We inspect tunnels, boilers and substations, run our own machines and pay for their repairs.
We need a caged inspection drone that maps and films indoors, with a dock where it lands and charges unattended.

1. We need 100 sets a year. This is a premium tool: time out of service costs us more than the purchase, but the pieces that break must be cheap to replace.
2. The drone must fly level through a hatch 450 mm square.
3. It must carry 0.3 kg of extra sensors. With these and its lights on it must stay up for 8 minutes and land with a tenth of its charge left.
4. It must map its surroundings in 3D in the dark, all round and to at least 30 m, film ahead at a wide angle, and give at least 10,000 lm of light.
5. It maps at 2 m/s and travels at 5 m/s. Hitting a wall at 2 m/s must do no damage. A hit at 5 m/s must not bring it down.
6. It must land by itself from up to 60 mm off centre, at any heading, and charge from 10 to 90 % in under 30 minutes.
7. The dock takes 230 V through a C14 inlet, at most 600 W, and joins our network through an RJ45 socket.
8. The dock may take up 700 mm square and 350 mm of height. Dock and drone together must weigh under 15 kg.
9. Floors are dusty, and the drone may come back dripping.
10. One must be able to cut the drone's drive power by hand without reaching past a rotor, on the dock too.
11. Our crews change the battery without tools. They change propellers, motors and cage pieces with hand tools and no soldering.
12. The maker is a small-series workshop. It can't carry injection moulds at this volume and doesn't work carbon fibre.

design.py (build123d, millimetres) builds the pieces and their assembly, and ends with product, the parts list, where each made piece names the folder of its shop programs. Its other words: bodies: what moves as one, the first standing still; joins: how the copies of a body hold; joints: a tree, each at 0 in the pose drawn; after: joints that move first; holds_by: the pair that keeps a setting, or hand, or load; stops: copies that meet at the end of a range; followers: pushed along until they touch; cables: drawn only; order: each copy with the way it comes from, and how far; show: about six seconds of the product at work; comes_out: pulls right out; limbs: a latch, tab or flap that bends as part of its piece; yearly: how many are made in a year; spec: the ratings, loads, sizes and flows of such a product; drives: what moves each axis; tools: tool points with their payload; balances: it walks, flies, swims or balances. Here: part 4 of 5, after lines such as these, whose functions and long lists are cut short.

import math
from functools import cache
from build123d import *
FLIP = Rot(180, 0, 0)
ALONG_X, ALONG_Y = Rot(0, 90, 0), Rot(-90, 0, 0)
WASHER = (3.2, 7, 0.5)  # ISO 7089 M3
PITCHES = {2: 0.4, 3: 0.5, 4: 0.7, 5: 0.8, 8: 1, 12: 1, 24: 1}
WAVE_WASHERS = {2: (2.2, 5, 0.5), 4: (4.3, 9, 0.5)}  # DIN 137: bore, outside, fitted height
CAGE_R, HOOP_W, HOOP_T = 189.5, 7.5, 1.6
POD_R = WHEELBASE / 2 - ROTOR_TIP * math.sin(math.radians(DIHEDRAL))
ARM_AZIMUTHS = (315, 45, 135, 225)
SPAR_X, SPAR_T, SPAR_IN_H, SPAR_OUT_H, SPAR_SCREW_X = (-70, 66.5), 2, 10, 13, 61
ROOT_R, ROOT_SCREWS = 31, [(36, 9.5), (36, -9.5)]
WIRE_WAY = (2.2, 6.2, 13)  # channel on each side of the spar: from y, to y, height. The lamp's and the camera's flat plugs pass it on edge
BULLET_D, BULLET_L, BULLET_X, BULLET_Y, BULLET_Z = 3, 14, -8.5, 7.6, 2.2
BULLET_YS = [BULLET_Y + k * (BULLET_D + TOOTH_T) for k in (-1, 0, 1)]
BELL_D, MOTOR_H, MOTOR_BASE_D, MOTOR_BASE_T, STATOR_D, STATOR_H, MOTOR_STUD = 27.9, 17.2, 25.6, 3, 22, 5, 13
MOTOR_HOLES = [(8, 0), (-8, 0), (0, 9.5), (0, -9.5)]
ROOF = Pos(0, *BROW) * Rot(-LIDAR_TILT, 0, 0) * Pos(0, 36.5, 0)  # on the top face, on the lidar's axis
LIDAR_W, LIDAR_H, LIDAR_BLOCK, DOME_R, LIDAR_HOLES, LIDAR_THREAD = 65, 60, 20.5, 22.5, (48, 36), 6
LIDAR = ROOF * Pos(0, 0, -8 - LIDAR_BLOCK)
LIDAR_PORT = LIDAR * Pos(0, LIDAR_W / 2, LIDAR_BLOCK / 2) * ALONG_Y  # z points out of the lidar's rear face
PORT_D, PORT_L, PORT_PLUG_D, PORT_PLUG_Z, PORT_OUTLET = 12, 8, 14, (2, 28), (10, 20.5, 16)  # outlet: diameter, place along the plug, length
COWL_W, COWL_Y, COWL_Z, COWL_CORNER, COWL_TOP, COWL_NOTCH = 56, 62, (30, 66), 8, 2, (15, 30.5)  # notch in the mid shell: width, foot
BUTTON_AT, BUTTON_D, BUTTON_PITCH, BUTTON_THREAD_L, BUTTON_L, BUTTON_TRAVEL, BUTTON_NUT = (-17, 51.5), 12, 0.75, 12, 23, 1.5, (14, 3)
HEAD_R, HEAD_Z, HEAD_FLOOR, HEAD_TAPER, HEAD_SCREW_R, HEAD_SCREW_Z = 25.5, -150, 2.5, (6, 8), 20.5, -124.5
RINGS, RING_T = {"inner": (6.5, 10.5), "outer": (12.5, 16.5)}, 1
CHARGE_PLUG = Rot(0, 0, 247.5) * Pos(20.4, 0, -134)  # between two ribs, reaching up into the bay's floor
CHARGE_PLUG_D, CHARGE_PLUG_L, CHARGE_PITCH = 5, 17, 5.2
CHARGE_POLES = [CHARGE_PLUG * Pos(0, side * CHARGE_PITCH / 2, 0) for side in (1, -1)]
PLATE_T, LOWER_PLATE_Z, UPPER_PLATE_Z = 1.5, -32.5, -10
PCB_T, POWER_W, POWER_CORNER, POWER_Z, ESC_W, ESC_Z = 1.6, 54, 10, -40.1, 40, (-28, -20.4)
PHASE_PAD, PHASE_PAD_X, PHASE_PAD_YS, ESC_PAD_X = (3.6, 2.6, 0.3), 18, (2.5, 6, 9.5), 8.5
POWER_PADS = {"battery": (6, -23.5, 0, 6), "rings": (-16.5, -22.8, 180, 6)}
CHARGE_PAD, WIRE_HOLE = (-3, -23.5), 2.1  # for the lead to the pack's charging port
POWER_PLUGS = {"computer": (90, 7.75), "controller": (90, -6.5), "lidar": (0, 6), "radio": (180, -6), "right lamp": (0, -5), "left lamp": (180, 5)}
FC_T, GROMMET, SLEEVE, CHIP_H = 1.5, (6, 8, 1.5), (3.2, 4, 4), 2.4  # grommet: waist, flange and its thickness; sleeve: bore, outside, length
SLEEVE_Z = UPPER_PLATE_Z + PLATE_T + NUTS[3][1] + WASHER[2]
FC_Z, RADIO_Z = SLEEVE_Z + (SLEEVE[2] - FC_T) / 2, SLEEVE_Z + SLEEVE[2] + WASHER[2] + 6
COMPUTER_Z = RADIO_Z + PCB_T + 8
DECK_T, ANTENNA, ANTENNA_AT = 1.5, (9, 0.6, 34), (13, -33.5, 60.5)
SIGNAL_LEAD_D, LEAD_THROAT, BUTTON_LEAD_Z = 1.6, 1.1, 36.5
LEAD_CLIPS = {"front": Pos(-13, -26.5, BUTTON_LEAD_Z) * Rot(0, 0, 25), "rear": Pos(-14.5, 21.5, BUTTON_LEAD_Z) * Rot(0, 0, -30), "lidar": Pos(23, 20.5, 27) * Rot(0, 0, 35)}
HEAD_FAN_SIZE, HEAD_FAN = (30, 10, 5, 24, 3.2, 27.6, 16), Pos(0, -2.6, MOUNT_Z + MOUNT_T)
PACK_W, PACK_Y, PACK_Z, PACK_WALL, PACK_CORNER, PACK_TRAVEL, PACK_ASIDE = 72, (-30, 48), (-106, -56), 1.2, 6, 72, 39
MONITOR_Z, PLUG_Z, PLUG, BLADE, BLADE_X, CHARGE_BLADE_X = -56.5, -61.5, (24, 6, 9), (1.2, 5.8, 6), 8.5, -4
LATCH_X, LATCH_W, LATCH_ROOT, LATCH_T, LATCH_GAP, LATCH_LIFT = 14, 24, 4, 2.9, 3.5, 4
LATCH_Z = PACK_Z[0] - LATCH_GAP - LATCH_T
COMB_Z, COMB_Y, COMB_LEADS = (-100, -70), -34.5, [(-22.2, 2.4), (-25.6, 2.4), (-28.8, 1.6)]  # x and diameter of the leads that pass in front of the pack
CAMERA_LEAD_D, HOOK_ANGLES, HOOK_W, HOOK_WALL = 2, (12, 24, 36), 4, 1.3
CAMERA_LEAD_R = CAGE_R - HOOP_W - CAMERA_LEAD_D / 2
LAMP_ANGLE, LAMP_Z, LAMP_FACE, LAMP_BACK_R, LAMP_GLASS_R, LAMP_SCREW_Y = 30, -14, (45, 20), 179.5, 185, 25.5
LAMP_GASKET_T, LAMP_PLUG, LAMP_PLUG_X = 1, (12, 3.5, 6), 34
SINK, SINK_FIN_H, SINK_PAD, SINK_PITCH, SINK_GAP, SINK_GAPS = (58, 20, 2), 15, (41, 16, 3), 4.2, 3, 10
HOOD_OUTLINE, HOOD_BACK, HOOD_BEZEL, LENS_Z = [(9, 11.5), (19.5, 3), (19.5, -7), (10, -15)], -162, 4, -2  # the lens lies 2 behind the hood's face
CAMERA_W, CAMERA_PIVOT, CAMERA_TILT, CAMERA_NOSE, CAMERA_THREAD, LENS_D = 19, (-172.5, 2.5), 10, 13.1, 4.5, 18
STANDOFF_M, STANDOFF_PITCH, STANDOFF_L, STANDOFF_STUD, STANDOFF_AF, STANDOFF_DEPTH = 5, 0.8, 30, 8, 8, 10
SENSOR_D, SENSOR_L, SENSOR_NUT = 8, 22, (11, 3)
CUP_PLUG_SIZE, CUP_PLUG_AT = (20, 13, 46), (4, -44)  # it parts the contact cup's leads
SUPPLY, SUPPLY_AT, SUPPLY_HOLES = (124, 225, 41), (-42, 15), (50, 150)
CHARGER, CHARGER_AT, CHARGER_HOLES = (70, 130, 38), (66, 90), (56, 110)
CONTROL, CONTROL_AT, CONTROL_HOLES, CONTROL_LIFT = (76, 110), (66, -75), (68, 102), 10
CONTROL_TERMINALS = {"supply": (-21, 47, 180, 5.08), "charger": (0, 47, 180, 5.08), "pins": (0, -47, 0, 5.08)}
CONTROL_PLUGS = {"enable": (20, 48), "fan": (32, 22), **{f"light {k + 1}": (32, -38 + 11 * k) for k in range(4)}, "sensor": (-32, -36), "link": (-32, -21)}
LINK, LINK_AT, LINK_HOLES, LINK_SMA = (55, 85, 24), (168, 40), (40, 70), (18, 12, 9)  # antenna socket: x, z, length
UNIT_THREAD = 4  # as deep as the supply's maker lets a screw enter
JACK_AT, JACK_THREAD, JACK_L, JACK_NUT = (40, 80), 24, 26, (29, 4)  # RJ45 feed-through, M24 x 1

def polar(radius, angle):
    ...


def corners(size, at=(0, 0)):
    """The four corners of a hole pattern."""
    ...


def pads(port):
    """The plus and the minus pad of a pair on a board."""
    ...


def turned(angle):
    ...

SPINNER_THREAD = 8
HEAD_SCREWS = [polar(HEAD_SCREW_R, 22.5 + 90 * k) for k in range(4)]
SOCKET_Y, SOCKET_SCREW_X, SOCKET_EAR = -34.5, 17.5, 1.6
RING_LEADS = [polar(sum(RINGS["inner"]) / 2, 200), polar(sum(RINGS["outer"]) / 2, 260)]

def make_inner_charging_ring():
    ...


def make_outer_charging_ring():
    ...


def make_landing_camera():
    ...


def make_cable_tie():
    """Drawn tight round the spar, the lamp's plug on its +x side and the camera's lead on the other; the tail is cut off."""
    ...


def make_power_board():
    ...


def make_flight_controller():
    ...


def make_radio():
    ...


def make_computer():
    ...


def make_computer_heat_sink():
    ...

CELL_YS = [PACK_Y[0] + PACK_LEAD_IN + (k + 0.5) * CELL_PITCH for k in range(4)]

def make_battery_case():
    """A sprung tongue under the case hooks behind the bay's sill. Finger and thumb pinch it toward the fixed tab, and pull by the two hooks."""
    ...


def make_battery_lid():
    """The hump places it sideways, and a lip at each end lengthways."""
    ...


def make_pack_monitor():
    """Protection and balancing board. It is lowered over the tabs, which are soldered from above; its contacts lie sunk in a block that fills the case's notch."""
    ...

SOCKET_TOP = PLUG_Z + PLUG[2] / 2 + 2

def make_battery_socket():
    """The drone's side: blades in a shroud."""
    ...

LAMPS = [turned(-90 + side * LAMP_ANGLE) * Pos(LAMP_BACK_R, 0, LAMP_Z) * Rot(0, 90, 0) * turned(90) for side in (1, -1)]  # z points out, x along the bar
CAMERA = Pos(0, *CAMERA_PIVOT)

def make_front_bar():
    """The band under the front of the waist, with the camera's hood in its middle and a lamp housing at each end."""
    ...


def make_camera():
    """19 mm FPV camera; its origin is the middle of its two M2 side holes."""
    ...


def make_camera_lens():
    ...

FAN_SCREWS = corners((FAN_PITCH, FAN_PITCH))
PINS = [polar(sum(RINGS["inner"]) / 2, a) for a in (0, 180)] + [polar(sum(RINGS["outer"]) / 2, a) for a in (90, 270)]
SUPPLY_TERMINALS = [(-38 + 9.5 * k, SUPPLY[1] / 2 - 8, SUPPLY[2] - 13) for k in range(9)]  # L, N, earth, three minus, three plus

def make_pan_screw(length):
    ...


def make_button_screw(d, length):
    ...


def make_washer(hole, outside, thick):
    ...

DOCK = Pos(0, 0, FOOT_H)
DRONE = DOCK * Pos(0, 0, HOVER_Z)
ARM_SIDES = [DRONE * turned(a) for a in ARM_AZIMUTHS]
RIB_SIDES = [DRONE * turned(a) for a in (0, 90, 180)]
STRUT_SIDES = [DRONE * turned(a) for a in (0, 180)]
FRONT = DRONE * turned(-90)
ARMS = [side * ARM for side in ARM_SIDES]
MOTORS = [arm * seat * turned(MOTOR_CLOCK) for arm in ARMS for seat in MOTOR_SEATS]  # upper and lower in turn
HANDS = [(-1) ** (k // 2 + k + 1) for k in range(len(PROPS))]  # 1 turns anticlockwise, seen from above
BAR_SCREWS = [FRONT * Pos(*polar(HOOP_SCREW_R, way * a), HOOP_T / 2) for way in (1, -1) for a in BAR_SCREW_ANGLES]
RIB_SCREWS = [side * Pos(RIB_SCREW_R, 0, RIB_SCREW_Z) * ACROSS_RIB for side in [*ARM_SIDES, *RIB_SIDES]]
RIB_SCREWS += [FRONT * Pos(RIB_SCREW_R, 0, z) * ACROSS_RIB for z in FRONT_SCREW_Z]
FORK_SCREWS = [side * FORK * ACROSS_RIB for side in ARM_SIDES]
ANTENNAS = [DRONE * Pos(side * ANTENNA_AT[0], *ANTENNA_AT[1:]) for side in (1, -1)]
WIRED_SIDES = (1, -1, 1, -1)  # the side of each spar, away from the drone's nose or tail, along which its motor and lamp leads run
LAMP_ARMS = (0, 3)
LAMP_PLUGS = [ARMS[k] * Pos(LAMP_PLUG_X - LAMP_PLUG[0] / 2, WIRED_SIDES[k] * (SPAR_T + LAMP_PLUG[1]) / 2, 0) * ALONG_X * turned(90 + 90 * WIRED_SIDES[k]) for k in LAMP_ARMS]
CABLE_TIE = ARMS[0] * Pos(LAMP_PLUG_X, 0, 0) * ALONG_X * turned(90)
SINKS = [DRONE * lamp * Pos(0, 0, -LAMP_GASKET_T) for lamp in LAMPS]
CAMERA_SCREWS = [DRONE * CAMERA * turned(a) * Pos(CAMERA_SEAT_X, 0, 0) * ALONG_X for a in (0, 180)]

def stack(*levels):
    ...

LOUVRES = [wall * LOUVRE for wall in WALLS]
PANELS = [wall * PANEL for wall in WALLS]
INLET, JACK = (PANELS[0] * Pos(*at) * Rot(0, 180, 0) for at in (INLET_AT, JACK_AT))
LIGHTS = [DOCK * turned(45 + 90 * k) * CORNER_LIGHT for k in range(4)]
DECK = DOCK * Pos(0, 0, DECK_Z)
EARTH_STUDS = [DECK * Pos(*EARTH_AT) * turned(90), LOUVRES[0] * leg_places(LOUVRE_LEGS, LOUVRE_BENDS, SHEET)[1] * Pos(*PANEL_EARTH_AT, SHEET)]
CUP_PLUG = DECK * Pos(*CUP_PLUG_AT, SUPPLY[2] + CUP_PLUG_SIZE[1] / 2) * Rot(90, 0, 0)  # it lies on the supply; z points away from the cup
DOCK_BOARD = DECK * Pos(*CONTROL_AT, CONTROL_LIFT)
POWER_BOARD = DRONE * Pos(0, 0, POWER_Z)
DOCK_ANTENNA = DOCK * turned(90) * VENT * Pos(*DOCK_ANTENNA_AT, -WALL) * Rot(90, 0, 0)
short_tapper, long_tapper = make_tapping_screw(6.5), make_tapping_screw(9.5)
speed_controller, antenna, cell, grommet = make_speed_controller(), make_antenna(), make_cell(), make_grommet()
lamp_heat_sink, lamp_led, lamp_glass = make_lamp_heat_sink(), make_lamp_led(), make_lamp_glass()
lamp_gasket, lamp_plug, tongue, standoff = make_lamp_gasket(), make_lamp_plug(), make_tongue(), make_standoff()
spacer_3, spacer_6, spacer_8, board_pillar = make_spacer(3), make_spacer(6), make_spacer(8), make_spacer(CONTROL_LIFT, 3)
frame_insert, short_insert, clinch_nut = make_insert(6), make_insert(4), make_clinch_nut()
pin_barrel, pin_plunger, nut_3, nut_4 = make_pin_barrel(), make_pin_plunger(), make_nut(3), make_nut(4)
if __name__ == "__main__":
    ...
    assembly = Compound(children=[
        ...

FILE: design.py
        *[DRONE * Pos(*at, HEAD_SCREW_Z) * FLIP * long_tapper for at in HEAD_SCREWS],  # Head screw
        DRONE * Pos(0, 0, HEAD_Z) * make_inner_charging_ring(),  # Inner charging ring-1
        DRONE * Pos(0, 0, HEAD_Z) * make_outer_charging_ring(),  # Outer charging ring-1
        DRONE * Pos(0, 0, HEAD_Z + HEAD_FLOOR) * make_landing_camera(),  # Landing camera-1
        # Drone: boards
        POWER_BOARD * make_power_board(),  # Power board-1
        *[DRONE * Pos(0, 0, z) * speed_controller for z in ESC_Z],  # Speed controller
        DRONE * Pos(0, 0, FC_Z) * make_flight_controller(),  # Flight controller-1
        DRONE * Pos(0, 0, RADIO_Z) * make_radio(),  # Radio-1
        DRONE * Pos(0, 0, COMPUTER_Z) * make_computer(),  # Computer-1
        DRONE * Pos(0, 0, COMPUTER_Z + PCB_T + CHIP_H) * make_computer_heat_sink(),  # Computer heat sink-1
        *[place * antenna for place in ANTENNAS],  # Antenna
        *[place * FLIP * make_button_screw(3, 25) for place in stack(POWER_Z)],  # Lower stack screw
        *[place * FLIP * make_button_screw(3, 30) for place in stack(UPPER_PLATE_Z)],  # Upper stack screw
        *[place * spacer_3 for place in stack(LOWER_PLATE_Z + PLATE_T)],  # Short spacer
        *[place * spacer_6 for place in stack(LOWER_PLATE_Z - 6, ESC_Z[1] - 6, RADIO_Z - 6)],  # Spacer
        *[place * spacer_8 for place in stack(COMPUTER_Z - 8)],  # Long spacer
        *[place * grommet for place in stack(FC_Z)],  # Grommet
        *[place * make_washer(*SLEEVE) for place in stack(SLEEVE_Z)],  # Grommet sleeve
        *[place * make_washer(*WASHER) for place in stack(SLEEVE_Z - WASHER[2], SLEEVE_Z + SLEEVE[2])],  # Stack washer
        *[place * nut_3 for place in stack(ESC_Z[1] + PCB_T, UPPER_PLATE_Z + PLATE_T, COMPUTER_Z + PCB_T)],  # Stack nut
        # Drone: battery
        DRONE * make_battery_case(),  # Battery case-1
        DRONE * make_battery_lid(),  # Battery lid-1
        *[DRONE * Pos(0, y, PACK_Z[0] + PACK_WALL) * cell for y in CELL_YS],  # Cell
        DRONE * make_pack_monitor(),  # Pack monitor-1
        DRONE * make_battery_socket(),  # Battery socket-1
        *[DRONE * Pos(side * SOCKET_SCREW_X, SOCKET_Y + SOCKET_EAR, PLUG_Z) * ALONG_Y * short_tapper for side in (1, -1)],  # Socket screw
        # Drone: front bar
        DRONE * make_front_bar(),  # Front bar-1
        *[place * short_tapper for place in BAR_SCREWS],  # Bar screw
        *[sink * lamp_heat_sink for sink in SINKS],  # Lamp heat sink
        *[sink * lamp_gasket for sink in SINKS],  # Lamp gasket
        *[sink * Pos(0, 0, SINK_PAD[2]) * lamp_led for sink in SINKS],  # Lamp LED
        *[DRONE * lamp * Pos(0, 0, LAMP_GLASS_R - LAMP_BACK_R) * lamp_glass for lamp in LAMPS],  # Lamp glass
        *[DRONE * lamp * Pos(side * LAMP_SCREW_Y, 0, 0) * FLIP * short_insert for lamp in LAMPS for side in (1, -1)],  # Lamp insert

        *[sink * Pos(side * LAMP_SCREW_Y, 0, -SINK[2]) * FLIP * make_button_screw(3, 8) for sink in SINKS for side in (1, -1)],  # Lamp screw
        *[place * lamp_plug for place in LAMP_PLUGS],  # Lamp plug
        CABLE_TIE * make_cable_tie(),  # Cable tie-1
        DRONE * CAMERA * make_camera(),  # Camera-1
        DRONE * Pos(0, CAMERA_PIVOT[0] - CAMERA_NOSE, LENS_Z) * Rot(90, 0, 0) * make_camera_lens(),  # Camera lens-1
        *[place * make_washer(*WAVE_WASHERS[2]) for place in CAMERA_SCREWS],  # Camera washer
        *[place * Pos(0, 0, WAVE_WASHERS[2][2]) * make_pan_screw(10) for place in CAMERA_SCREWS],  # Camera screw
    ])


# ================================================================ product


def xyz(place, *point):
    return [round(v, 3) for v in (place * Pos(*point)).position]


def way(place, *direction):
    return [round(v, 5) for v in (place * Pos(*(direction or (0, 0, 1)))).position - place.position]


def some(name, count, first=1):
    return [f"{name}-{k}" for k in range(first, first + count)]


def put(copies, direction=(0, 0, 1), travel=40):
    return {"put": [copies] if isinstance(copies, str) else copies, "from": list(direction), "travel": travel}


def group(name, first, steps, direction=(0, 0, 1), travel=40):
    """Builds a group aside, starting from its first copy, and puts it in."""
    return [{"group": name, "steps": [{"put": [first]}, *steps]}, put("@" + name, direction, travel)]


def made(name, material, finish, **more):
    return {name: {"folder": name.lower().replace(" ", "_"), "material": material, "finish": finish, **more}}


def bought(name, what, material=None, finish=None, grams=None, **more):
    facts = {"bought": what, "material": material, "finish": finish, "grams": grams, **more}
    return {name: {key: value for key, value in facts.items() if value is not None}}


def thread(d, start, end, male=False, pitch=None):
    return {"male": male, "d": d, "pitch": pitch or PITCHES[d], "from": list(start), "to": list(end)}


def tapped(d, places, depth):
    return [thread(d, (*at, 0), (*at, depth)) for at in places]


BELOW, RIGHT, LEFT, AHEAD, BEHIND = (0, 0, -1), (1, 0, 0), (-1, 0, 0), (0, -1, 0), (0, 1, 0)
PLATE, BAR, SHEET_METAL, LAMINATE = "aluminium 7075-T6", "aluminium 6061-T6", "aluminium 5052-H32", "FR4"
GRAPHITE, BLACK, SILVER_GREY = "#5d5e70 plastic", "#1c1c22 plastic", "#8e8fa0 plastic"
MOTOR_NAME = "brushless outrunner drone motor 2205, 2300 KV, 27 A, M5 shaft"
LIDAR_NAME = "3D lidar 905 nm, 360 x 59 degrees, 40 m, 9 to 27 V, 6.5 W"
CAMERA_NAME = "camera module 19 mm, 48 MP, 155 degree lens, 5 V 2 W"
FAN_NAME = "brushless motor fan 80 x 80 x 25, 24 V 2.4 W, 64 m3/h"
HEAD_FAN_NAME = "brushless motor fan 30 x 30 x 10, 5 V 0.7 W, 7 m3/h"
PIN_NAME = "spring contact pin 4 mm, 15 A, 2 N, gold-plated"
BUTTON_NAME = "panel push button 12 mm, latching, flush, 2 A"
SEMS_NAME = "button head screw M4 x 6 with captive wave washer"
ANTENNA_NAME = "self-adhesive 2.4 GHz dipole antenna 34 x 9, with coaxial lead and plug"
# Every machine screw and plain nut on the drone goes in with medium thread lock
SCREWS = {
    "TAPPING 2.2x6.5": ["Strip screw", "Hoop screw", "Socket screw", "Bar screw", "Root screw"],
    "TAPPING 2.2x9.5": ["Rib screw", "Fork screw", "Spar screw", "Head screw", "Lid screw"], "TAPPING 2.2x16": ["Pod screw", "Head fan screw"],
    "ISO7045 M2x6": ["Cap screw"], "ISO7045 M2x10": ["Camera screw", "Hub screw"], "TAPPING 3.5x13": ["Window screw"],
    "ISO7380 M3x5": ["Motor screw"], "ISO7380 M3x6": ["Board pillar screw", "Board screw"],
    "ISO7380 M3x8": ["Post screw", "Mount screw", "Lidar screw", "Cup screw", "Lamp screw"], "ISO7380 M3x10": ["Strut screw"], "ISO10642 M3x8": ["Inlet screw"],
    "ISO7380 M3x25": ["Lower stack screw"], "ISO7380 M3x30": ["Upper stack screw"],
    "ISO4762 M3x30": ["Frame screw"], "ISO7380 M4x6": ["Cover screw"],
    "ISO7380 M4x10": ["Louvre screw", "Fan screw"], "ISO7380 M4x12": ["Earth stud"], "ISO7380 M5x12": ["Floor screw"], "ISO7380 M5x16": ["Pillar screw"],
}

PIECES = {
    **made("Plinth", "ABS", "#2e2e36 plastic"),
    **made("Tongue", "PA12", BLACK),
    **made("Dock shell", "ABS", SILVER_GREY),
    **made("Funnel", "ABS", "#b9bac6 plastic"),
    **made("Bowl floor", SHEET_METAL, "#b9bac6 paint"),
    **made("Light lens", "acrylic", "#3ff0f0 plastic"),
    **made("Light housing", "PA12", "white plastic"),
    **made("Window frame", "ABS", SILVER_GREY),
    **made("Window boss", "PA12", BLACK),
    **made("Light strip", "FR4", "white"),
    **made("Base plate", SHEET_METAL, "aluminium"),
    **made("Rear louvre", SHEET_METAL, "#a4a5b4 paint"),
    **made("Louvre", SHEET_METAL, "#a4a5b4 paint"),
    **made("Rear filter mat", "felt", "#7f8492 felt"),
    **made("Filter mat", "felt", "#7f8492 felt"),
    **made("Pillar", BAR, "aluminium"),
    **made("Drip tray", "ABS", BLACK),
    **made("Drain pipe", "ABS", BLACK),
    **made("Mains cover", SHEET_METAL, "aluminium"),
    **made("Dock board", "FR4", "green"),
    **made("Contact cup", "acetal (POM)", BLACK),
    **{k: v for name in ("Rib", "Strut rib", "Upper front rib", "Lower front rib") for k, v in made(name, LAMINATE, BLACK).items()},
    **{k: v for name in ("Spar", "Lower centre plate", "Upper centre plate") for k, v in made(name, PLATE, "black anodised").items()},
    **made("Hoop segment", LAMINATE, "grey plastic"),
    **made("Front hoop segment", LAMINATE, "grey plastic"),
    **made("Pole hub", BAR, "grey anodised"),
    **made("Hub cap", BAR, "grey anodised"),
    **made("Mast post", BAR, "black anodised"),
    **made("Lamp heat sink", BAR, "black anodised"),
    **{k: v for name in ("Waist clip", "Spar clip", "V strut", "Lidar mount", "Lower head") for k, v in made(name, "PA12", BLACK).items()},
    **{k: v for name in ("Arm", "Pod cup", "Battery bay", "Mid shell", "Head shell", "Head lid", "Battery case", "Battery lid", "Front bar") for k, v in made(name, "PA12", GRAPHITE).items()},
    **made("Lamp gasket", "phenolic laminate", "#2a211c plastic"),
    **made("Strut buffer", "rubber", "black rubber"),
    **made("Inner charging ring", "brass C260", "gold"),
    **made("Outer charging ring", "brass C260", "gold"),
    **made("Power board", "FR4", "black"),
    **{name: {"bought": size, "finish": "blackened steel"} for size, names in SCREWS.items() for name in names},
    **bought("Louvre nut", "CLINCH M4"), **bought("Cover nut", "CLINCH M4"),
    **bought("Fan nut", "ISO4032 M4"), **bought("Earth nut", "ISO4032 M4"),
    **bought("Inlet nut", "ISO4032 M3"), **bought("Stack nut", "ISO4032 M3"),
    **bought("Earth washer", "spring lock washer M4, DIN 127 B, 4.1 x 7.6 x 0.9", "spring steel", "zinc steel", 0.2),
    **bought("Camera washer", "DIN137 M2", finish="blackened steel"),
    **bought("Unit screw", SEMS_NAME, "steel", "blackened steel", 1.1, threads=[thread(4, (0, 0, 0), (0, 0, -6), True)]),
    **bought("Unit washer", SEMS_NAME, "spring steel", "blackened steel", 0.2),
    **bought("Frame insert", "INSERT M3x6"), **bought("Strut insert", "INSERT M3x4"), **bought("Lamp insert", "INSERT M3x4"),
    **bought("Standoff", "male-female hexagon standoff M5 x 30 + 8, 8 across flats, brass", "brass", "brass", 13.87,
             threads=[thread(STANDOFF_M, (0, 0, -1.2), (0, 0, -STANDOFF_STUD), True), thread(STANDOFF_M, (0, 0, STANDOFF_L), (0, 0, STANDOFF_L - STANDOFF_DEPTH))]),
    **bought("Shim", "nylon spacer washer M5, 5.3 x 15 x 2, from a set in steps of 0.5", "pa6", "black plastic", 0.35),
    **bought("Short spacer", "aluminium round spacer M3 x 3, plain, outside 6", "aluminium", "black anodised", 0.16),
    **bought("Spacer", "aluminium round spacer M3 x 6, plain, outside 6", "aluminium", "black anodised", 0.33),
    **bought("Long spacer", "aluminium round spacer M3 x 8, plain, outside 6", "aluminium", "black anodised", 0.44),
    **bought("Board pillar", "aluminium round spacer M3 x 10, threaded, outside 6", "aluminium", "aluminium", 0.61, threads=tapped(3, [(0, 0)], CONTROL_LIFT)),
    **bought("Grommet", "rubber damping grommet for a 6 mm hole, bore 4", "rubber", "black rubber", 0.16),
    **bought("Grommet sleeve", "stainless spacer sleeve 3.2 x 4 x 4", "stainless steel", "stainless steel", 0.14),
    **bought("Stack washer", "ISO7089 M3"),
    **bought("Window seal", "self-adhesive closed-cell EPDM foam tape 5 x 3, 1 m", "foam", "black rubber", 2.4),
    **bought("Cable tie", "cable tie 2.5 x 100, nylon, 80 N", "pa66", "black plastic", 0.2, flexible=True),
    **bought("Foot", "self-adhesive rubber foot 20 x 5, 6 kg", "rubber", "black rubber", 1.6),
    **bought("Power supply", "enclosed mains power supply, 230 V to 24 V, 600 W, 25 A", "aluminium", "aluminium", 980, threads=tapped(4, corners(SUPPLY_HOLES), UNIT_THREAD)),
    **bought("Charger", "DC-DC lithium charger, 24 V in, 17.4 V 20 A out, with enable input and thermal cut-out", "aluminium", "black anodised", 420, threads=tapped(4, corners(CHARGER_HOLES), UNIT_THREAD)),
    **bought("Network link", "Ethernet and 2.4 GHz telemetry gateway with SMA antenna socket, 24 V 3 W", "aluminium", "dark grey paint", 130, threads=tapped(4, corners(LINK_HOLES), UNIT_THREAD)),
    **bought("Fan frame", FAN_NAME, "pbt, glass-filled", "black plastic", 43.5),
    **bought("Fan rotor", FAN_NAME, "pbt, glass-filled", "dark grey plastic", 30),
    **bought("Mains inlet", "IEC appliance inlet with switch and fuse, C14, 10 A, screwed", "pa6", "black plastic", 28),
    **bought("Inlet boot", "insulating boot for a switched C14 inlet", "rubber", "black rubber", 11),
    **bought("Network socket", "RJ45 feed-through socket, M24 x 1", "pa6", "black plastic", 14, threads=[thread(JACK_THREAD, (0, 0, 0), (0, 0, -JACK_L), True)]),
    **bought("Network socket nut", "panel nut M24 x 1", "pa6", "black plastic", 1.3, threads=tapped(JACK_THREAD, [(0, 0)], JACK_NUT[1])),
    **bought("Earth lug", "insulated ring terminal M4 for 2.5 mm2", "copper", "blue plastic", 0.9),
    **bought("Pin barrel", PIN_NAME, "brass", "gold", 0.8),
    **bought("Pin plunger", PIN_NAME, "brass", "gold", 0.35),
    **bought("Seat sensor", "inductive proximity sensor M8 x 1, 3 mm on all metals, PNP, 24 V", "stainless steel", "stainless steel", 5, threads=[thread(SENSOR_D, (0, 0, -1), (0, 0, -SENSOR_L), True)]),
    **bought("Seat sensor nut", "lock nut M8 x 1, 11 across flats", "pa6", "black plastic", 0.2, threads=tapped(SENSOR_D, [(0, 0)], SENSOR_NUT[1])),
    **bought("Motor base", MOTOR_NAME, "aluminium 7075", "black anodised", 4.1, threads=tapped(3, MOTOR_HOLES, MOTOR_BASE_T)),
    **bought("Motor stator", MOTOR_NAME, "copper on silicon steel", "copper", 11.2),
    **bought("Motor bearing", MOTOR_NAME, "bearing steel", "steel", 0.6),
    **bought("Motor bell", MOTOR_NAME, "aluminium and steel", "grey anodised", 5, threads=[thread(5, (0, 0, MOTOR_H), (0, 0, MOTOR_H + MOTOR_STUD), True)]),
    **bought("Motor magnet ring", MOTOR_NAME, "steel and neodymium", "black anodised", 8),
    **bought("Motor circlip", MOTOR_NAME, "spring steel", "blackened steel", 0.1),
    **bought("Propeller CCW", "propeller 127 mm, three blades, 5 mm bore, anticlockwise", "PC", "#474858 plastic", 3.6),
    **bought("Propeller CW", "propeller 127 mm, three blades, 5 mm bore, clockwise", "PC", "#474858 plastic", 3.6),
    **bought("Lower propeller CCW", "propeller 114 mm, three blades, 5 mm bore, anticlockwise", "PC", "#474858 plastic", 3.3),
    **bought("Lower propeller CW", "propeller 114 mm, three blades, 5 mm bore, clockwise", "PC", "#474858 plastic", 3.3),
    **bought("Spinner nut", "propeller spinner nut M5, self-locking", "aluminium", "black anodised", 1.3, threads=tapped(5, [(0, 0)], SPINNER_THREAD)),
    **bought("Lidar body", LIDAR_NAME, "aluminium", "grey anodised", 235, threads=[
        *tapped(3, corners(LIDAR_HOLES), LIDAR_THREAD), thread(PORT_D, *[(0, LIDAR_W / 2 + z, LIDAR_BLOCK / 2) for z in (PORT_L, PORT_PLUG_Z[0])], True)]),
    **bought("Lidar plug", "angled M12 cable plug, A-coded, 12 poles, with coupling nut", "TPU and brass", "black plastic", 9, threads=[thread(PORT_D, (0, 0, PORT_PLUG_Z[0]), (0, 0, PORT_L + 1))]),
    **bought("Head fan frame", HEAD_FAN_NAME, "pbt, glass-filled", "black plastic", 5.2),
    **bought("Head fan rotor", HEAD_FAN_NAME, "pbt, glass-filled", "dark grey plastic", 3.6),
    **bought("Button body", BUTTON_NAME, "brass and pa6", "black anodised", 5, threads=[thread(BUTTON_D, (0, 0, 0), (0, 0, -BUTTON_THREAD_L), True, BUTTON_PITCH)]),
    **bought("Button cap", BUTTON_NAME, "aluminium", "red anodised", 0.8),
    **bought("Button nut", "panel nut M12 x 0.75, 14 across flats", "brass", "nickel", 1.1, threads=[thread(BUTTON_D, (0, 0, 0), (0, 0, BUTTON_NUT[1]), pitch=BUTTON_PITCH)]),
    **bought("Charge plug", "bullet plug and socket 3.5 mm, 30 A continuous, gold-plated, in colour-coded shrink sleeves", "brass and polyolefin", "black plastic", 1.2),
    **bought("Motor plug", "bullet plug and socket 2 mm, 25 A, gold-plated, in colour-coded shrink sleeves", "brass and polyolefin", "black plastic", 0.35),
    **bought("Cup plug", "keyed in-line plug and socket with latch, 2 poles 25 A and 3 poles 2 A", "pa6 and brass", "black plastic", 17),
    **bought("Lamp plug", "keyed in-line plug and socket, 2 poles, 5 A", "pa6 and brass", "black plastic", 0.5),
    **bought("Lidar dome", LIDAR_NAME, "PC", "#101018 plastic", 30),
    **bought("Camera", CAMERA_NAME, "aluminium", "black anodised", 11, threads=[thread(2, (side * CAMERA_W / 2, 0, 0), (side * (CAMERA_W / 2 - CAMERA_THREAD), 0, 0)) for side in (1, -1)]),
    **bought("Camera lens", CAMERA_NAME, "glass", "#0a0a18 plastic", 0.4),
    **bought("Landing camera", "USB camera module 12 x 12, 5 V 0.5 W", "FR4", "black plastic", 1.5),
    # A lamp is lit only in flight: its 85 cm2 of fins shed about 0.5 W/K in the rotors' draught. The module dims itself to stay at 80 C, to 85 % in a room at 25 C
    **bought("Lamp LED", "COB LED module 40 x 16, 7500 lm, 16 V 50 W, with current regulator and thermal fold-back at 80 C", "aluminium", "#fff6d8 plastic", 2.8),
    **bought("Lamp glass", "satin-etched clear glass window 45 x 20 x 1.2, 90 % transmission", "glass", "white", 2.7),
    **bought("Speed controller", "four-channel brushless speed controller, 45 A a channel, shunt and input current limit set to 28 A, 50 A for 5 s, 30.5 mm holes", "FR4", "black plastic", 14),
    **bought("Flight controller", "flight controller with two inertial sensors, 5 V 2 W, 30.5 mm holes", "FR4", "black plastic", 9),
    **bought("Radio", "video and control radio, 2.4 GHz, 9 to 26 V 5 W, 30.5 mm holes", "FR4", "black plastic", 16),
    **bought("Computer", "Linux computer module on carrier, 5 V 10 W, 30.5 mm holes", "FR4", "black plastic", 28),
    **bought("Computer heat sink", "extruded heat sink 23 x 40 x 15 with thermal adhesive", "aluminium", "black anodised", 15.6),
    **bought("Antenna", ANTENNA_NAME, "FR4", "black plastic", 0.4), **bought("Dock antenna", ANTENNA_NAME, "FR4", "black plastic", 0.4),
    **bought("Cell", "silicon-carbon high-voltage lithium polymer pouch cell 3.8 V 9600 mAh, 7 C, 12 C for 10 s", "lithium polymer", "aluminium", 121),
    **bought("Pack monitor", "4-cell lithium protection and balancing board with SMBus gauge, set to 67 A, 115 A for 10 s, separate 25 A charging port, with fuse, thermistor, enable input and shrouded socket", "FR4", "green plastic", 14),
    **bought("Battery socket", "blade battery header, 3 blades and 4 signal pins, 90 A, 120 A for 10 s", "pa6", "black plastic", 5),
}

ROTORS = [f"rotor {k + 1}" for k in range(len(MOTORS))]
PROP_COPIES = [f"{('Propeller', 'Lower propeller')[k % 2]} {'CCW' if hand > 0 else 'CW'}-{k // 4 + 1}" for k, hand in enumerate(HANDS)]
RIB_COPIES = [*some("Strut rib", 4), *some("Rib", 3), "Upper front rib-1", "Lower front rib-1"]
PIN_BODIES = [f"pin {k + 1}" for k in range(len(PINS))]


def motor_steps(k):
    n = k + 1
    unit = [f"Motor {part}-{n}" for part in ("base", "stator", "bell", "magnet ring", "circlip")] + some("Motor bearing", 2, 2 * k + 1)
    plugs = [put(copy, way(MOTORS[k], *BELOW), 20) for copy in some("Motor plug", 3, 3 * k + 1)]  # the sockets' leads are threaded down the arm, bare end first
    return [put(unit, way(MOTORS[k]), 20), put(some("Motor screw", 4, 4 * k + 1), way(MOTORS[k], *BELOW), 20), *plugs]


def arm_steps(k):
    n, arm = k + 1, ARMS[k]
    return group(f"arm {n}", f"Arm-{n}", [
        *motor_steps(2 * k),
        put(f"Spar-{n}", way(arm, *RIGHT), 100),
        *group(f"pod cup {n}", f"Pod cup-{n}", motor_steps(2 * k + 1), way(arm, *BELOW), 20),
        put(some("Pod screw", 2, 2 * k + 1), way(arm, *BELOW), 30),
        put(f"Spar clip-{n}", way(arm, *RIGHT), 25),
        put(f"Spar screw-{n}", way(arm, *BEHIND), 15),
        *[put(f"Lamp plug-{j + 1}", way(arm, 0, WIRED_SIDES[k], 0), 10) for j in (0, 1) if LAMP_ARMS[j] == k],
    ]) + [put(f"Root screw-{n}", BELOW, 20)]


def propeller_steps(k):
    """A propeller comes in between two ribs, and then along its shaft."""
    gap, across = ARM_SIDES[k // 2] * turned(22.5), ((0, 31), (12, 53))[k % 2]
    path = [way(MOTORS[k], 0, 0, 20), way(gap, *across, 0), way(gap, CAGE_R, 0, 0)]
    return [{"put": [PROP_COPIES[k]], "path": path}, put(f"Spinner nut-{k + 1}", way(MOTORS[k]), 20)]


def earth_steps(k):
    n, inward = k + 1, way(EARTH_STUDS[k])
    parts = (f"Earth nut-{2 * k + 1}", f"Earth lug-{n}", f"Earth washer-{n}", f"Earth nut-{2 * k + 2}")
    return [put(f"Earth stud-{n}", way(EARTH_STUDS[k], *BELOW), 20), *[put(copy, inward, 15) for copy in parts]]


def louvre_steps(k):
    inward = way(PANELS[k])
    fittings = [put(f"Filter mat-{k}", inward, 10)] if k else [
        put(some("Rear filter mat", 2), inward, 10),
        put(["Mains inlet-1", "Network socket-1"], way(INLET)),
        put(some("Inlet screw", 2), way(INLET), 15),
        put([*some("Inlet nut", 2), "Network socket nut-1"], inward),
        put("Inlet boot-1", inward),
        *earth_steps(1),
    ]
    steps = [put(some("Louvre nut", 2, 2 * k + 1), travel=5), *fittings]
    return group(f"louvre {k + 1}", f"Louvre-{k}" if k else "Rear louvre-1", steps, way(LOUVRES[k], *BEHIND), 120)


def light_steps(k):
    n, inward = k + 1, way(LIGHTS[k], *BELOW)
    steps = [put(f"Light lens-{n}", way(LIGHTS[k]), 10), put(f"Light strip-{n}", inward, 10), put(some("Strip screw", 2, 2 * k + 1), inward, 10)]
    return group(f"light {n}", f"Light housing-{n}", steps, inward, 20)


def window_steps(k):
    n, inward = k + 1, way(PANELS[k])
    return [put(some("Window boss", 2, 2 * k + 1), inward, 80), *group(f"window {n}", f"Window frame-{n}", [put(f"Window seal-{n}", inward, 10)], inward, 30)]


def unit_steps(k, unit):
    return [put(unit), *[put([f"Unit screw-{n}", f"Unit washer-{n}"], BELOW, 25) for n in range(4 * k + 1, 4 * k + 5)]]


def hoop_screws(k):
    """The two that fix a quarter of the hoop to its spar clips."""
    return put([f"Hoop screw-{2 * k + 1}", f"Hoop screw-{(2 * k + 3) % 8 + 1}"], travel=15)


def hoop_steps(k):
    """A quarter of the hoop is built on its waist clip, and then slid on the wings of two spar clips."""
    out = way(RIB_SIDES[k], *RIGHT)
    halves = [step for j in (0, 1) for step in (put(f"Hoop segment-{2 * k + 1 + j}", out, 20), put(f"Hoop screw-{2 * k + 10 - j}", travel=15))]
    return [*group(f"hoop {k + 1}", f"Waist clip-{k + 1}", halves, out, 30), hoop_screws(k)]


def rib_steps(k, copy, side):
    """Each rib is screwed as soon as it stands."""
    fork = [put(f"Fork screw-{k + 1}", way(place), 12) for place in FORK_SCREWS[k : k + 1]]
    return [put(copy, way(side, *RIGHT), 30), put(f"Rib screw-{k + 1}", way(RIB_SCREWS[k]), 12), *fork]


def fan_nut_steps():
    return [{"put": [f"Fan nut-{k + 1}"], "path": [[0, 0, -6], [0, y / 2, 0], [0, 0, -70]]} for k, (_, y) in enumerate(FAN_SCREWS)]


def lamp_steps(k):
    n, out, back = k + 1, way(LAMPS[k]), way(LAMPS[k], *BELOW)
    lamp = group(f"lamp {n}", f"Lamp heat sink-{n}", [put(f"Lamp gasket-{n}", out, 10), put(f"Lamp LED-{n}", out, 10)], back, 15)
    return [put(some("Lamp insert", 2, 2 * k + 1), back, 10), *lamp, put(some("Lamp screw", 2, 2 * k + 1), back, 12), put(f"Lamp glass-{n}", out, 10)]


DOCK_ORDER = [
    {"put": ["Base plate-1"]},
    *earth_steps(0),
    *[step for k, unit in enumerate(("Power supply-1", "Charger-1", "Network link-1")) for step in unit_steps(k, unit)],
    *[step for post in ("Board pillar", "Pillar") for n in range(1, 5) for step in (put(f"{post}-{n}"), put(f"{post} screw-{n}", BELOW, 25))],
    put("Dock board-1"), put(some("Board screw", 4)),
    *group("cover", "Mains cover-1", [put(some("Cover nut", 4), travel=10), put(["Fan frame-1", "Fan rotor-1"], BELOW, 70), put(some("Fan screw", 4), travel=15), *fan_nut_steps()], travel=180),
    put(some("Cover screw", 4), BELOW, 20),
    *[step for k in range(4) for step in louvre_steps(k)],
    *group("plinth", "Plinth-1", [put(some("Tongue", 8), travel=20)], BELOW, 90), put([*some("Louvre screw", 8), *some("Foot", 4)], BELOW, 20),
    *group("shell", "Dock shell-1", [
        *[step for k in range(4) for step in (*window_steps(k), *light_steps(k))], put("Dock antenna-1", way(DOCK_ANTENNA, 0, -1, 0), 10),
    ], travel=240),
    *[put(some("Window screw", 2, 2 * k + 1), way(panel), 20) for k, panel in enumerate(PANELS)],
    # Lights, antenna and the cup's plug are now wired to the open board, through the shell's mouth. Tray and funnel pass that mouth too,
    # and the cup's plug is drawn up through both. Floor, funnel and tray come out again, with four screws and four standoffs, for the fuse
    put("Cup plug-1", travel=260),
    *group("tray", "Drip tray-1", [put("Drain pipe-1", BELOW, 10)], travel=300), put(some("Standoff", 4), travel=170),
    *group("funnel", "Funnel-1", [put(some("Shim", 4), BELOW, 10)], travel=130),
    *group("floor", "Bowl floor-1", [
        *group("cup", "Contact cup-1", [
            put("Seat sensor-1", BELOW, 20), put("Seat sensor nut-1", BELOW, 20),
            *[put([f"Pin barrel-{n}", f"Pin plunger-{n}"], travel=35) for n in range(1, 5)],
        ], BELOW, 20),
        put(some("Cup screw", 4), travel=20),
    ], travel=190),
    put(some("Floor screw", 4), travel=130),
]

# The frame is built and wired on the bench. The battery socket, soldered to the speed controllers' leads, goes in with it, and so does the charging lead
DRONE_STEPS = [
    put(some("Frame insert", 8), travel=30),
    put("Pole hub-2", BELOW, 15), put(some("Hub screw", 4), travel=115),
    *group("frame", "Power board-1", [
        put(some("Lower stack screw", 4), BELOW), put(some("Spacer", 4)), put("Lower centre plate-1"), put(some("Short spacer", 4)),
        put("Speed controller-1"), *[step for k in range(4) for step in arm_steps(k)],  # the lower motors' leads are soldered before the second controller covers the pads
        put(some("Spacer", 4, 5)), put("Speed controller-2"), put(some("Stack nut", 4)),
    ], travel=50),
    put("Battery socket-1", BEHIND, 90), put(some("Socket screw", 2), BEHIND, 90),
    *group("upper stack", "Upper centre plate-1", [
        put(some("Upper stack screw", 4), BELOW), put(some("Stack nut", 4, 5)), put(some("Stack washer", 4)),
        *group("flight controller", "Flight controller-1", [put(some("Grommet", 4), travel=8), put(some("Grommet sleeve", 4), travel=8)]), put(some("Stack washer", 4, 5)),
        put(some("Spacer", 4, 9)), put("Radio-1"), put(some("Long spacer", 4)), put("Computer-1"), put(some("Stack nut", 4, 9)),
        put("Computer heat sink-1"), put(some("Mast post", 4)), put(some("Post screw", 4), BELOW, 15),
    ]),
    put(some("Frame screw", 8), travel=85),
    put("Mid shell-1", travel=70),
    *group("lidar", "Lidar mount-1", [
        put("Strut insert-1", RIGHT, 10), put("Strut insert-2", LEFT, 10),
        put(["Head fan frame-1", "Head fan rotor-1"]), put(some("Head fan screw", 2)), put(some("Antenna", 2), AHEAD, 10),
        put(["Lidar body-1", "Lidar dome-1"], way(LIDAR), 20), put(some("Lidar screw", 4), way(LIDAR, *BELOW), 45),
    ]),
    put(some("Mount screw", 4), travel=70),
    put("Lidar plug-1", way(LIDAR_PORT), 20),
    *group("head", "Head shell-1", [put(["Button body-1", "Button cap-1"], travel=30), put("Button nut-1", BELOW)], travel=90),
    put("Head lid-1", way(ROOF), 45), put(some("Lid screw", 4), way(ROOF), 15),
    *[step for k in range(3) for step in hoop_steps(k)],
    *group("front bar", "Front bar-1", [
        *lamp_steps(0), *lamp_steps(1),
        put(["Camera-1", "Camera lens-1"], BEHIND, 35),
        *[put(f"Camera {part}-{n}", side, 15) for n, side in ((1, RIGHT), (2, LEFT)) for part in ("washer", "screw")],
        *[step for k in (0, 1) for step in (put(f"Front hoop segment-{k + 1}", travel=20), put(some("Bar screw", 3, 3 * k + 1), travel=15))],
    ], AHEAD, 45),
    hoop_screws(3), {"put": ["Cable tie-1"], "in_place": "tied"},
    *[put(f"{name}-{k + 1}", way(side, *RIGHT), 20) for k, side in enumerate(STRUT_SIDES) for name in ("Strut buffer", "V strut", "Strut screw")],
    *[step for k, copy in enumerate(RIB_COPIES) for step in rib_steps(k, copy, [*ARM_SIDES, *RIB_SIDES, FRONT, FRONT][k])],
    {"put": ["Pole hub-1"], "path": [[0, 0, -45], way(FRONT * turned(22.5), CAGE_R, 0, 0)]},  # one hand holds it under the ribs' tips while the other fits the cap
    put("Hub cap-1", travel=12), put(some("Cap screw", 8), travel=12),
    put("Hub cap-2", BELOW, 12), put(some("Cap screw", 4, 9), BELOW, 12),
    # The rings are bonded with their leads already soldered on
    *group("lower head", "Lower head-1", [put(["Inner charging ring-1", "Outer charging ring-1"], BELOW, 10), put(["Landing camera-1", "Charge plug-1"]), put("Charge plug-2")], BELOW, 25),
    put(some("Head screw", 4), BELOW),
    *[step for k in range(len(MOTORS)) for step in propeller_steps(k)],
    {"group": "battery", "steps": [{"put": ["Battery case-1"]}, put(some("Cell", 4), travel=65), put("Pack monitor-1", travel=20), put("Battery lid-1", travel=10)]},
    {"put": ["@battery"], "path": [[0, PACK_TRAVEL - 0.5, 0], [PACK_ASIDE, 0, 0], [0, CAGE_R, 0]]},
]


def copies_in(steps):
    return [copy for step in steps for copy in (copies_in(step["steps"]) if "steps" in step else step["put"]) if copy[0] != "@"]


MOVING = {
    **{rotor: [f"Motor bell-{k + 1}", f"Motor magnet ring-{k + 1}", f"Motor circlip-{k + 1}", PROP_COPIES[k], f"Spinner nut-{k + 1}"] for k, rotor in enumerate(ROTORS)},
    "camera": ["Camera-1", "Camera lens-1", *some("Camera screw", 2), *some("Camera washer", 2)],
    "battery": ["Battery case-1", "Battery lid-1", "Pack monitor-1", *some("Cell", 4)],
    "head fan": ["Head fan rotor-1"],
    "button": ["Button cap-1"],
}
AIRFRAME = [copy for copy in ["Battery bay-1", *copies_in(DRONE_STEPS)] if not any(copy in copies for copies in MOVING.values())]
LATCH_PIVOT = (LATCH_X, LATCH_ROOT, LATCH_Z + LATCH_T / 2)

# Supply rails
# Drone, 15.2 V (17.4 full), 38 A in hover and 55 A with payload and lamps. The drone holds itself to 65 A, or 109 A for 5 s in a minute, under the cells' 67 A,
#   or 115 A for 10 s; the header bears 90 A, or 120. The pack's gauge tells the flight controller its current, charge and temperature, and at 67 A or 55 C
#   the drone lands. Only after 10 s over 70 A, or at 70 C, does the pack's switch open. From the battery socket:
#   a 14 AWG pair to each speed controller, which measures its input on a shunt and holds it to 28 A, or 50 A for those 5 s (together about 25 N and 38 N of thrust);
#   any one of their 45 A channels gives a motor its 10 A, or its 27 A peak, through 20 AWG phase wires and three bullet plugs.
#   A 14 AWG pair to the power board, 9 A at most: a 5 A fuse and 22 AWG leads to each lamp (3.3 A), dimmed by the flight controller;
#   a 1.5 A fuse each to the radio (0.35 A) and, through a switch, the lidar (0.45 A).
# Drone, 5 V 5 A, converter on the power board: computer 2 A, and through it camera 0.4 A, landing camera 0.1 A and head fan 0.14 A; four 1 A contacts a pole.
# Drone, 5 V 3 A, second converter: flight controller alone, 0.4 A. On the dock it switches off the lidar and, after the upload, the computer's converter.
# Drone, charging, 17.4 V 20 A: rings, 14 AWG PTFE leads, charging plug, ideal diode on the power board, so that the rings are dead in flight; 10 kOhm lie across them.
#   From the diode a lead and a blade of their own go to the pack's charging port, on the cells' side of its switch. Nothing else hangs on them.
# Stop: the power button, above the rotors, lies in the enable loop of the pack's switch. Off, or with the pack out, all drives are dead, on the dock too.
#   The radio's cut command or a lost link disarms the speed controllers. The motors are sensorless and brake electrically.
# Dock, 230 V 3 A: C14 inlet with fuse and switch, double-insulated wires, power supply; earth to a stud in the inlet's panel,
#   on to a stud in the base plate, and on to the supply.
# Dock, 24 V 25 A: charger 16 A; dock board 0.5 A, which drives the fan, the four light strips, the seat sensor and the network link with its antenna.
# Dock, 17.4 V 20 A: charger, 30 A relay, 25 A fuse and shunt on the dock board, two pins a ring. The relay closes only if the seat sensor finds metal
#   and a 0.5 mA probe finds the drone's 10 kOhm, so never on a short; it opens when the pins fall under 12 V, or the current under 1.2 A.
#   A drone that stays on the cone shakes itself down with a short pulse of its rotors.


def run(place, *points):
    return [(place * Pos(*point)).position for point in points]


def lead(d, colour, body, *runs, first=None):
    """A cable through runs of points; first names another body for its start."""
    path = [point for points in runs for point in points]
    steps = [b - a for a, b in zip(path, path[1:])]
    ways = [(a.normalized() * b.length + b.normalized() * a.length).normalized() for a, b in zip([steps[0], *steps], [*steps, steps[-1]])]
    bodies = [first or body] + [body] * (len(path) - 1)
    return {"d": d, "finish": f"{colour} rubber", "through": [[b, [round(v, 2) for v in p], [round(v, 3) for v in w]] for b, p, w in zip(bodies, path, ways)]}


WIRE_COLOURS = ("red", "black")
WAY_Y, ROOT_X = (WIRE_WAY[0] + WIRE_WAY[1]) / 2, ROOT_R - POD_R
COMPUTER_PLUG_Z, RADIO_PLUG_Z, FC_PLUG_Z = COMPUTER_Z + 3.7, RADIO_Z + 3.6, FC_Z + 3.6


def to_side(k, x, y, z):
    """A point beside the speed controllers, in the quarter of arm k."""
    sx, sy = (math.copysign(1, v) for v in polar(1, ARM_AZIMUTHS[k]))
    return sx * x, sy * y, z


def power_plug(name):
    """The first stretch of a lead, out of a socket of the power board and up."""
    angle, along = POWER_PLUGS[name]
    return run(POWER_BOARD * turned(angle), *[(POWER_W / 2 + out, along, PCB_T + up) for out, up in ((-1.5, 1.2), (-0.5, 1.2), (3.4, 2.8), (5, 6.7))])


def phase_wires():
    for k, (arm, s) in enumerate(zip(ARMS, WIRED_SIDES)):
        for up, row, board_z in ((1, 2, ESC_Z[1]), (-1, -2, ESC_Z[0])):
            for w, plug_y, pad_y in zip((-1, 0, 1), BULLET_YS, PHASE_PAD_YS[::-1]):
                coil_y, plug_z = 0.6 + 1.6 * w, up * BULLET_Z
                loop = [(x, s * (coil_y + share * (plug_y - coil_y)), up * z) for x, share, z in ((9.6, 0, 10.9), (12.6, 0.18, 9.5), (13.8, 0.52, 6.5), (12.3, 0.78, 3.5), (9.2, 0.92, 2.3))]
                yield lead(1.6, "black", "drone", run(arm, *loop, (BULLET_X + BULLET_L, s * plug_y, plug_z)))
                y, z, pad_z = s * (WAY_Y + 0.8 * w), row + up * 1.4 * (w == 0), board_z + PCB_T + PHASE_PAD[2] + 0.8
                fan = [(BULLET_X, s * plug_y, plug_z), (-13, (s * plug_y + y) / 2, (plug_z + z) / 2), (-18, y, z), (-21, y, z)]
                inside = run(arm, *fan, (-30, y, z), (ROOT_X + 9, y, z), (ROOT_X - 0.5, y, z))
                yield lead(1.6, "black", "drone", inside, run(DRONE, to_side(k, PHASE_PAD_X + 4 + w, pad_y + 3.5, pad_z + 0.2), to_side(k, PHASE_PAD_X, pad_y, pad_z)))

def front_wires():
    for k, sink, name in zip(LAMP_ARMS, SINKS, ("right lamp", "left lamp")):
        s, plug_y = WIRED_SIDES[k], (SPAR_T + LAMP_PLUG[1]) / 2
        for w, colour in zip((-1, 1), WIRE_COLOURS):
            start = [point + Vector(0, w, 0) for point in power_plug(name)[:3]]
            root = run(DRONE, to_side(k, 32 + 0.7 * w, 7.5, -31), to_side(k, 28.2 + w, 10.5, -26), to_side(k, 24.6 + 0.8 * w, 14.3, -23.3))
            way_in = [(x, s * (WAY_Y + 0.8 * w), 0) for x in (ROOT_X - 0.5, ROOT_X + 6, -30, -17)]
            along_spar = [(x, s * (y + 0.75 * w), z) for x, y, z in ((BULLET_X - 1, 2.6, 0), (BULLET_X + 3, 2.5, 0), (8, 2.5, 0))]
            yield lead(1.4, colour, "drone", start, root, run(ARMS[k], *way_in, *along_spar, (22, s * 2.2, -0.75 * w), (LAMP_PLUG_X - LAMP_PLUG[0] / 2, s * plug_y, -w)))
            over = run(ARMS[k], (LAMP_PLUG_X + LAMP_PLUG[0] / 2, s * plug_y, -w), (46 + 0.7 * w, s * 3.2, 4), (50 + 0.8 * w, 0, 8), (53 + 0.8 * w, -s * 8, 6.5))
            yield lead(1.4, colour, "drone", over, run(sink, (s * 22, 11.5 + w * 0.7, -10), (s * 7, 11.6, -7 + w * 0.8), (w * 0.75, 11.3, -1.5), (w * 0.75, 10.1, 1.9), (w * 0.75, 7.6, SINK_PAD[2] + 0.7)))
    first, last = HOOK_ANGLES[0], HOOK_ANGLES[-1]
    turn = [(0, CAMERA_PIVOT[0] + 12.5, LENS_Z), (2.3, -155, LENS_Z), (8.5, -152.5, LENS_Z), (16.5, -156, LENS_Z), (22, -165, -1), (26.5, -174.5, 0)]
    hooks = [(0.3, first - 1.5), *[(0, a) for a in range(first, last + 1, 2)], (0, last + 0.8), (1.7, last + 2.3), (7, last + 4)]
    nose = run(DRONE, *turn, *[(*polar(CAMERA_LEAD_R - inside, a - 90), 0) for inside, a in hooks])
    beside = [(x, -(SPAR_T + CAMERA_LEAD_D) / 2, 0) for x in (LAMP_PLUG_X + 4, LAMP_PLUG_X, LAMP_PLUG_X - 4)]
    inside = run(ARMS[0], (48, -7, 0), *beside, (22, -3.2, 0), (12, -BULLET_YS[0], 1.5), *[(x, -BULLET_YS[0], BULLET_Z) for x in (2, -4)], (-17, -3.8, 3.4), (-30, -WAY_Y, 3.7), (ROOT_X + 9, -WAY_Y, 3.7), (ROOT_X + 3, -WAY_Y, 3.7))
    yield lead(CAMERA_LEAD_D, "black", "drone", nose, inside, run(DRONE, (12, -24, -15), (8, -29, -8), (6, -33, 6), (5.5, -32, 15), (5.5, -27.5, COMPUTER_PLUG_Z)), first="camera")


def bend(start, heading, radius, angles):
    """Points of a bend that leaves start straight up, and turns toward a heading."""
    return [(Pos(*start) * turned(heading) * Pos(radius * (1 - math.cos(a)), 0, radius * math.sin(a))).position for a in map(math.radians, angles)]


def rise(start, end):
    """Two opposite bends between two upright ends."""
    (x, y, z), (dx, dy, dz) = start, Vector(end) - Vector(start)
    return run(DRONE, *[(x + aside * dx, y + aside * dy, z + up * dz) for aside, up in ((0, -0.05), (0, 0), (0.14, 0.32), (0.5, 0.5), (0.86, 0.68), (1, 1), (1, 1.1))])


def power_wires():
    for n, (colour, pad) in enumerate(zip(("orange", *WIRE_COLOURS), [CHARGE_PAD, *pads(POWER_PADS["battery"])])):
        yield lead(2.4, colour, "drone", rise(((1 - n) * CHARGE_BLADE_X, SOCKET_Y, SOCKET_TOP), (*pad, POWER_Z)))
    for k, colour in enumerate(WIRE_COLOURS):
        x = (2 * k - 1) * ESC_PAD_X
        for y, z in zip((SOCKET_Y, SOCKET_Y - 3.6), ESC_Z):
            radius, pad_z = -y - ESC_W / 2 - 1, z + PCB_T + 1.75
            yield lead(3.5, colour, "drone", run(DRONE, (x, y, SOCKET_TOP), *bend((x, y, pad_z - radius), 90, radius, (0, 30, 60, 90)), (x, 2 - ESC_W / 2, pad_z)))
        ring, pole = RING_LEADS[1 - k], CHARGE_POLES[k]
        yield lead(2.4, colour, "drone", rise((*ring, HEAD_Z + 2 * RING_T - 0.3), pole.position))
        top, riser = (pole * Pos(0, 0, CHARGE_PLUG_L)).position, (COMB_LEADS[k][0], COMB_Y)
        heading = math.degrees(math.atan2(riser[1] - top.Y, riser[0] - top.X))
        foot = [Vector(p.X, p.Y, 2 * (top.Z + 7.2) - p.Z) for p in bend((*riser, top.Z), heading + 180, 7.2, (90, 45, 0))]
        yield lead(2.4, colour, "drone", run(DRONE, *bend(top, heading, 7.2, (0, 45, 90)), *foot, *[(*riser, z) for z in COMB_Z]), rise((*riser, -55), (*pads(POWER_PADS["rings"])[k], POWER_Z)))


def clipped(name):
    """The straight stretch of a lead in one of the deck's clips."""
    return run(LEAD_CLIPS[name], (0, -HOOK_W / 2, 0), (0, HOOK_W / 2, 0))


def signal_wires():
    outlet = run(DRONE * LIDAR_PORT, (0, PORT_OUTLET[2], PORT_OUTLET[1]), (0, PORT_OUTLET[2] + 5, PORT_OUTLET[1] - 1))
    ends = {
        "computer": [(-5.5, 34, -15), (-4.5, 35, 8), (-4.5, 33, 15.5), (-4.5, 27.5, COMPUTER_PLUG_Z)],
        "controller": [(7, 32, -15), (7.5, 30, -6), (7.5, 25, -1.2), (7.5, 17.75, FC_PLUG_Z)],
        "radio": [(-31, 4.5, -20), (-30.5, 4, -8), (-29.5, 4, 3), (-25.5, 4, 8), (-19.75, 4, RADIO_PLUG_Z)],
        "lidar": [(31, 4.5, -20), (30.5, 4, -8), (30, 6, 12), (28, 12.5, 24), *clipped("lidar"), (15, 29, 27), (6, 33, 27.5)],
    }
    for name, points in ends.items():
        yield lead(SIGNAL_LEAD_D, "black", "drone", power_plug(name), run(DRONE, *points), outlet[::-1] * (name == "lidar"))
    yield lead(2, "black", "drone", outlet, run(DRONE, (6, 32, 25), (20, 24, 23.5), (28.5, 15, 22.5), (32, 7, 20.3), (30.5, 2, 18.8), (26, 0, COMPUTER_PLUG_Z)))
    for s, z, out in zip((1, -1), ESC_Z, (29, 26.5)):
        yield lead(SIGNAL_LEAD_D, "black", "drone", run(DRONE, (2.5 * s, 19.75, z + 3), (2.5 * s, out - 2, z + 4.5), (2.5 * s, out, -9), (2.5 * s, 24, -1.8), (2.5 * s, 17.75, FC_PLUG_Z)))
        x, y, z = s * ANTENNA_AT[0], ANTENNA_AT[1] - ANTENNA[1], ANTENNA_AT[2] - ANTENNA[2] / 2
        yield lead(1.1, "black", "drone", run(DRONE, (s * 10.5, -22, RADIO_PLUG_Z), (s * 11, -29, 9.5), (x, -35, 20), (x, y - 0.9, 38), (x, y - 0.5, z + 1)))
    button = [(BUTTON_AT[0] + 1, BUTTON_AT[1], COWL_Z[1] - BUTTON_L - 6), (*BUTTON_AT, COWL_Z[1] - BUTTON_L + 1)]
    camera_x = COMB_LEADS[2][0]
    for points in (
        [(-5, -17.75, FC_PLUG_Z), (-5, -22, FC_PLUG_Z), (-4.5, -25.4, 0.9), (-3.2, -26.8, 4.1), (-2, -25.4, 7.3), (-1.5, -22, RADIO_PLUG_Z), (-1.5, -21.25, RADIO_PLUG_Z)],
        [(1.5, -17.75, FC_PLUG_Z), (1.5, -27, 0.5), (1.5, -35, 9), (1.5, -33, 16.5), (1.5, -27.5, COMPUTER_PLUG_Z)],
        [(12.3, -36.5, SOCKET_TOP), (12.3, -37.5, -35), (12, -37.3, -20), (11.5, -35, -8), (10, -30.5, -1.5), (6.8, -24, FC_PLUG_Z), (5.5, -17.75, FC_PLUG_Z)],  # the pack's gauge
        [(-1.5, 21.25, RADIO_PLUG_Z), (-1.5, 28.5, RADIO_PLUG_Z), (-0.8, 32.3, 10), (0.8, 33.8, 13.5), (2.3, 32.3, 16.9), (3, 27.5, COMPUTER_PLUG_Z)],
        [(-HEAD_FAN_SIZE[0] / 2, -2.6, 43.5), (-20, 0, 44.5), (-24, 5, 42), (-28, 4, 32), (-31, 1, 22), (-26, 0, COMPUTER_PLUG_Z)],
        [(-12.3, -36.5, SOCKET_TOP), (-12.2, -37.5, -35), (-12, -37.3, -20), (-11, -37, 0), (-9.5, -37, 12), (-9, -36.5, 24), (-10, -33.5, 33.5),
         *clipped("front"), *[(-19, y, BUTTON_LEAD_Z) for y in (-10, 10)], *clipped("rear"), (-9, 31, 34), (-6.5, 41, 32), (-10, 49, 32), *button],
        [(0, -4.25, HEAD_Z + HEAD_FLOOR + 6.5), (-2, -9.5, -139.5), (-5.8, -14.9, -135), *[(CHARGE_PLUG * Pos(-3.45, 0, z)).position for z in (5, 19)], (-9, -15.5, -109.5), (-18, -20, -107.4), (-26, -30.5, -109),
         *[(camera_x, COMB_Y, z) for z in (-102, *COMB_Z, -60)], (-24.5, -37, -50), (-17, -35, -45), (-12, -31.3, -42.5), (-5, -31, -41), (-1, -33.5, -35), (-0.5, -36.5, -25), (-5, -35, -5), (-6, -33.5, 14.5), (-6, -27.5, COMPUTER_PLUG_Z)],
    ):
        yield lead(SIGNAL_LEAD_D, "black", "drone", run(DRONE, *points))


def terminal(k):
    """The last stretch of a wire into the supply's terminal."""
    x, y, z = SUPPLY_TERMINALS[k]
    return run(DECK * Pos(*SUPPLY_AT), (x, y + 18, z + 5), (x, y, z + 3.8))


def screw_terminal(name, k):
    x, y = pads(CONTROL_TERMINALS[name])[k]
    return run(DOCK_BOARD, (x, y + math.copysign(18, y), 6.5), (x, y + math.copysign(5, y), 6))


def plug(name):
    return run(DOCK_BOARD, (*CONTROL_PLUGS[name], 8.6), (*CONTROL_PLUGS[name], 22))


def service_loop(n):
    """From the dock board to the cup's plug, with slack for it to be drawn up over the rim; n sets the wires side by side."""
    return [(30, -176 - n, 34), (-40, -176 - n, 36), (-98 - 0.5 * n, -172 - n, 40), (-116 - n, -150, 44), (-98 - 0.5 * n, -128 + n, 50), (-40, -124 + n, 52), (-8 - 0.5 * n, -118 + n, 53)]


def cup_lead(x, y, z):
    """Down through the tray's collar, over the mains cover's edge and into the cup's plug."""
    pole, aside = (x / 3, -y / 3), CUP_PLUG_AT[0] + x / 3
    fall = [(x, y, z), (x, y - 2.5, 110), ((x + aside) / 2, 0.55 * y - 14, 103), (aside, y / 3 - 23, 88), (aside, y / 3 - 24, 67)]
    return run(DOCK, *fall) + run(CUP_PLUG, (*pole, -7), (*pole, 0))
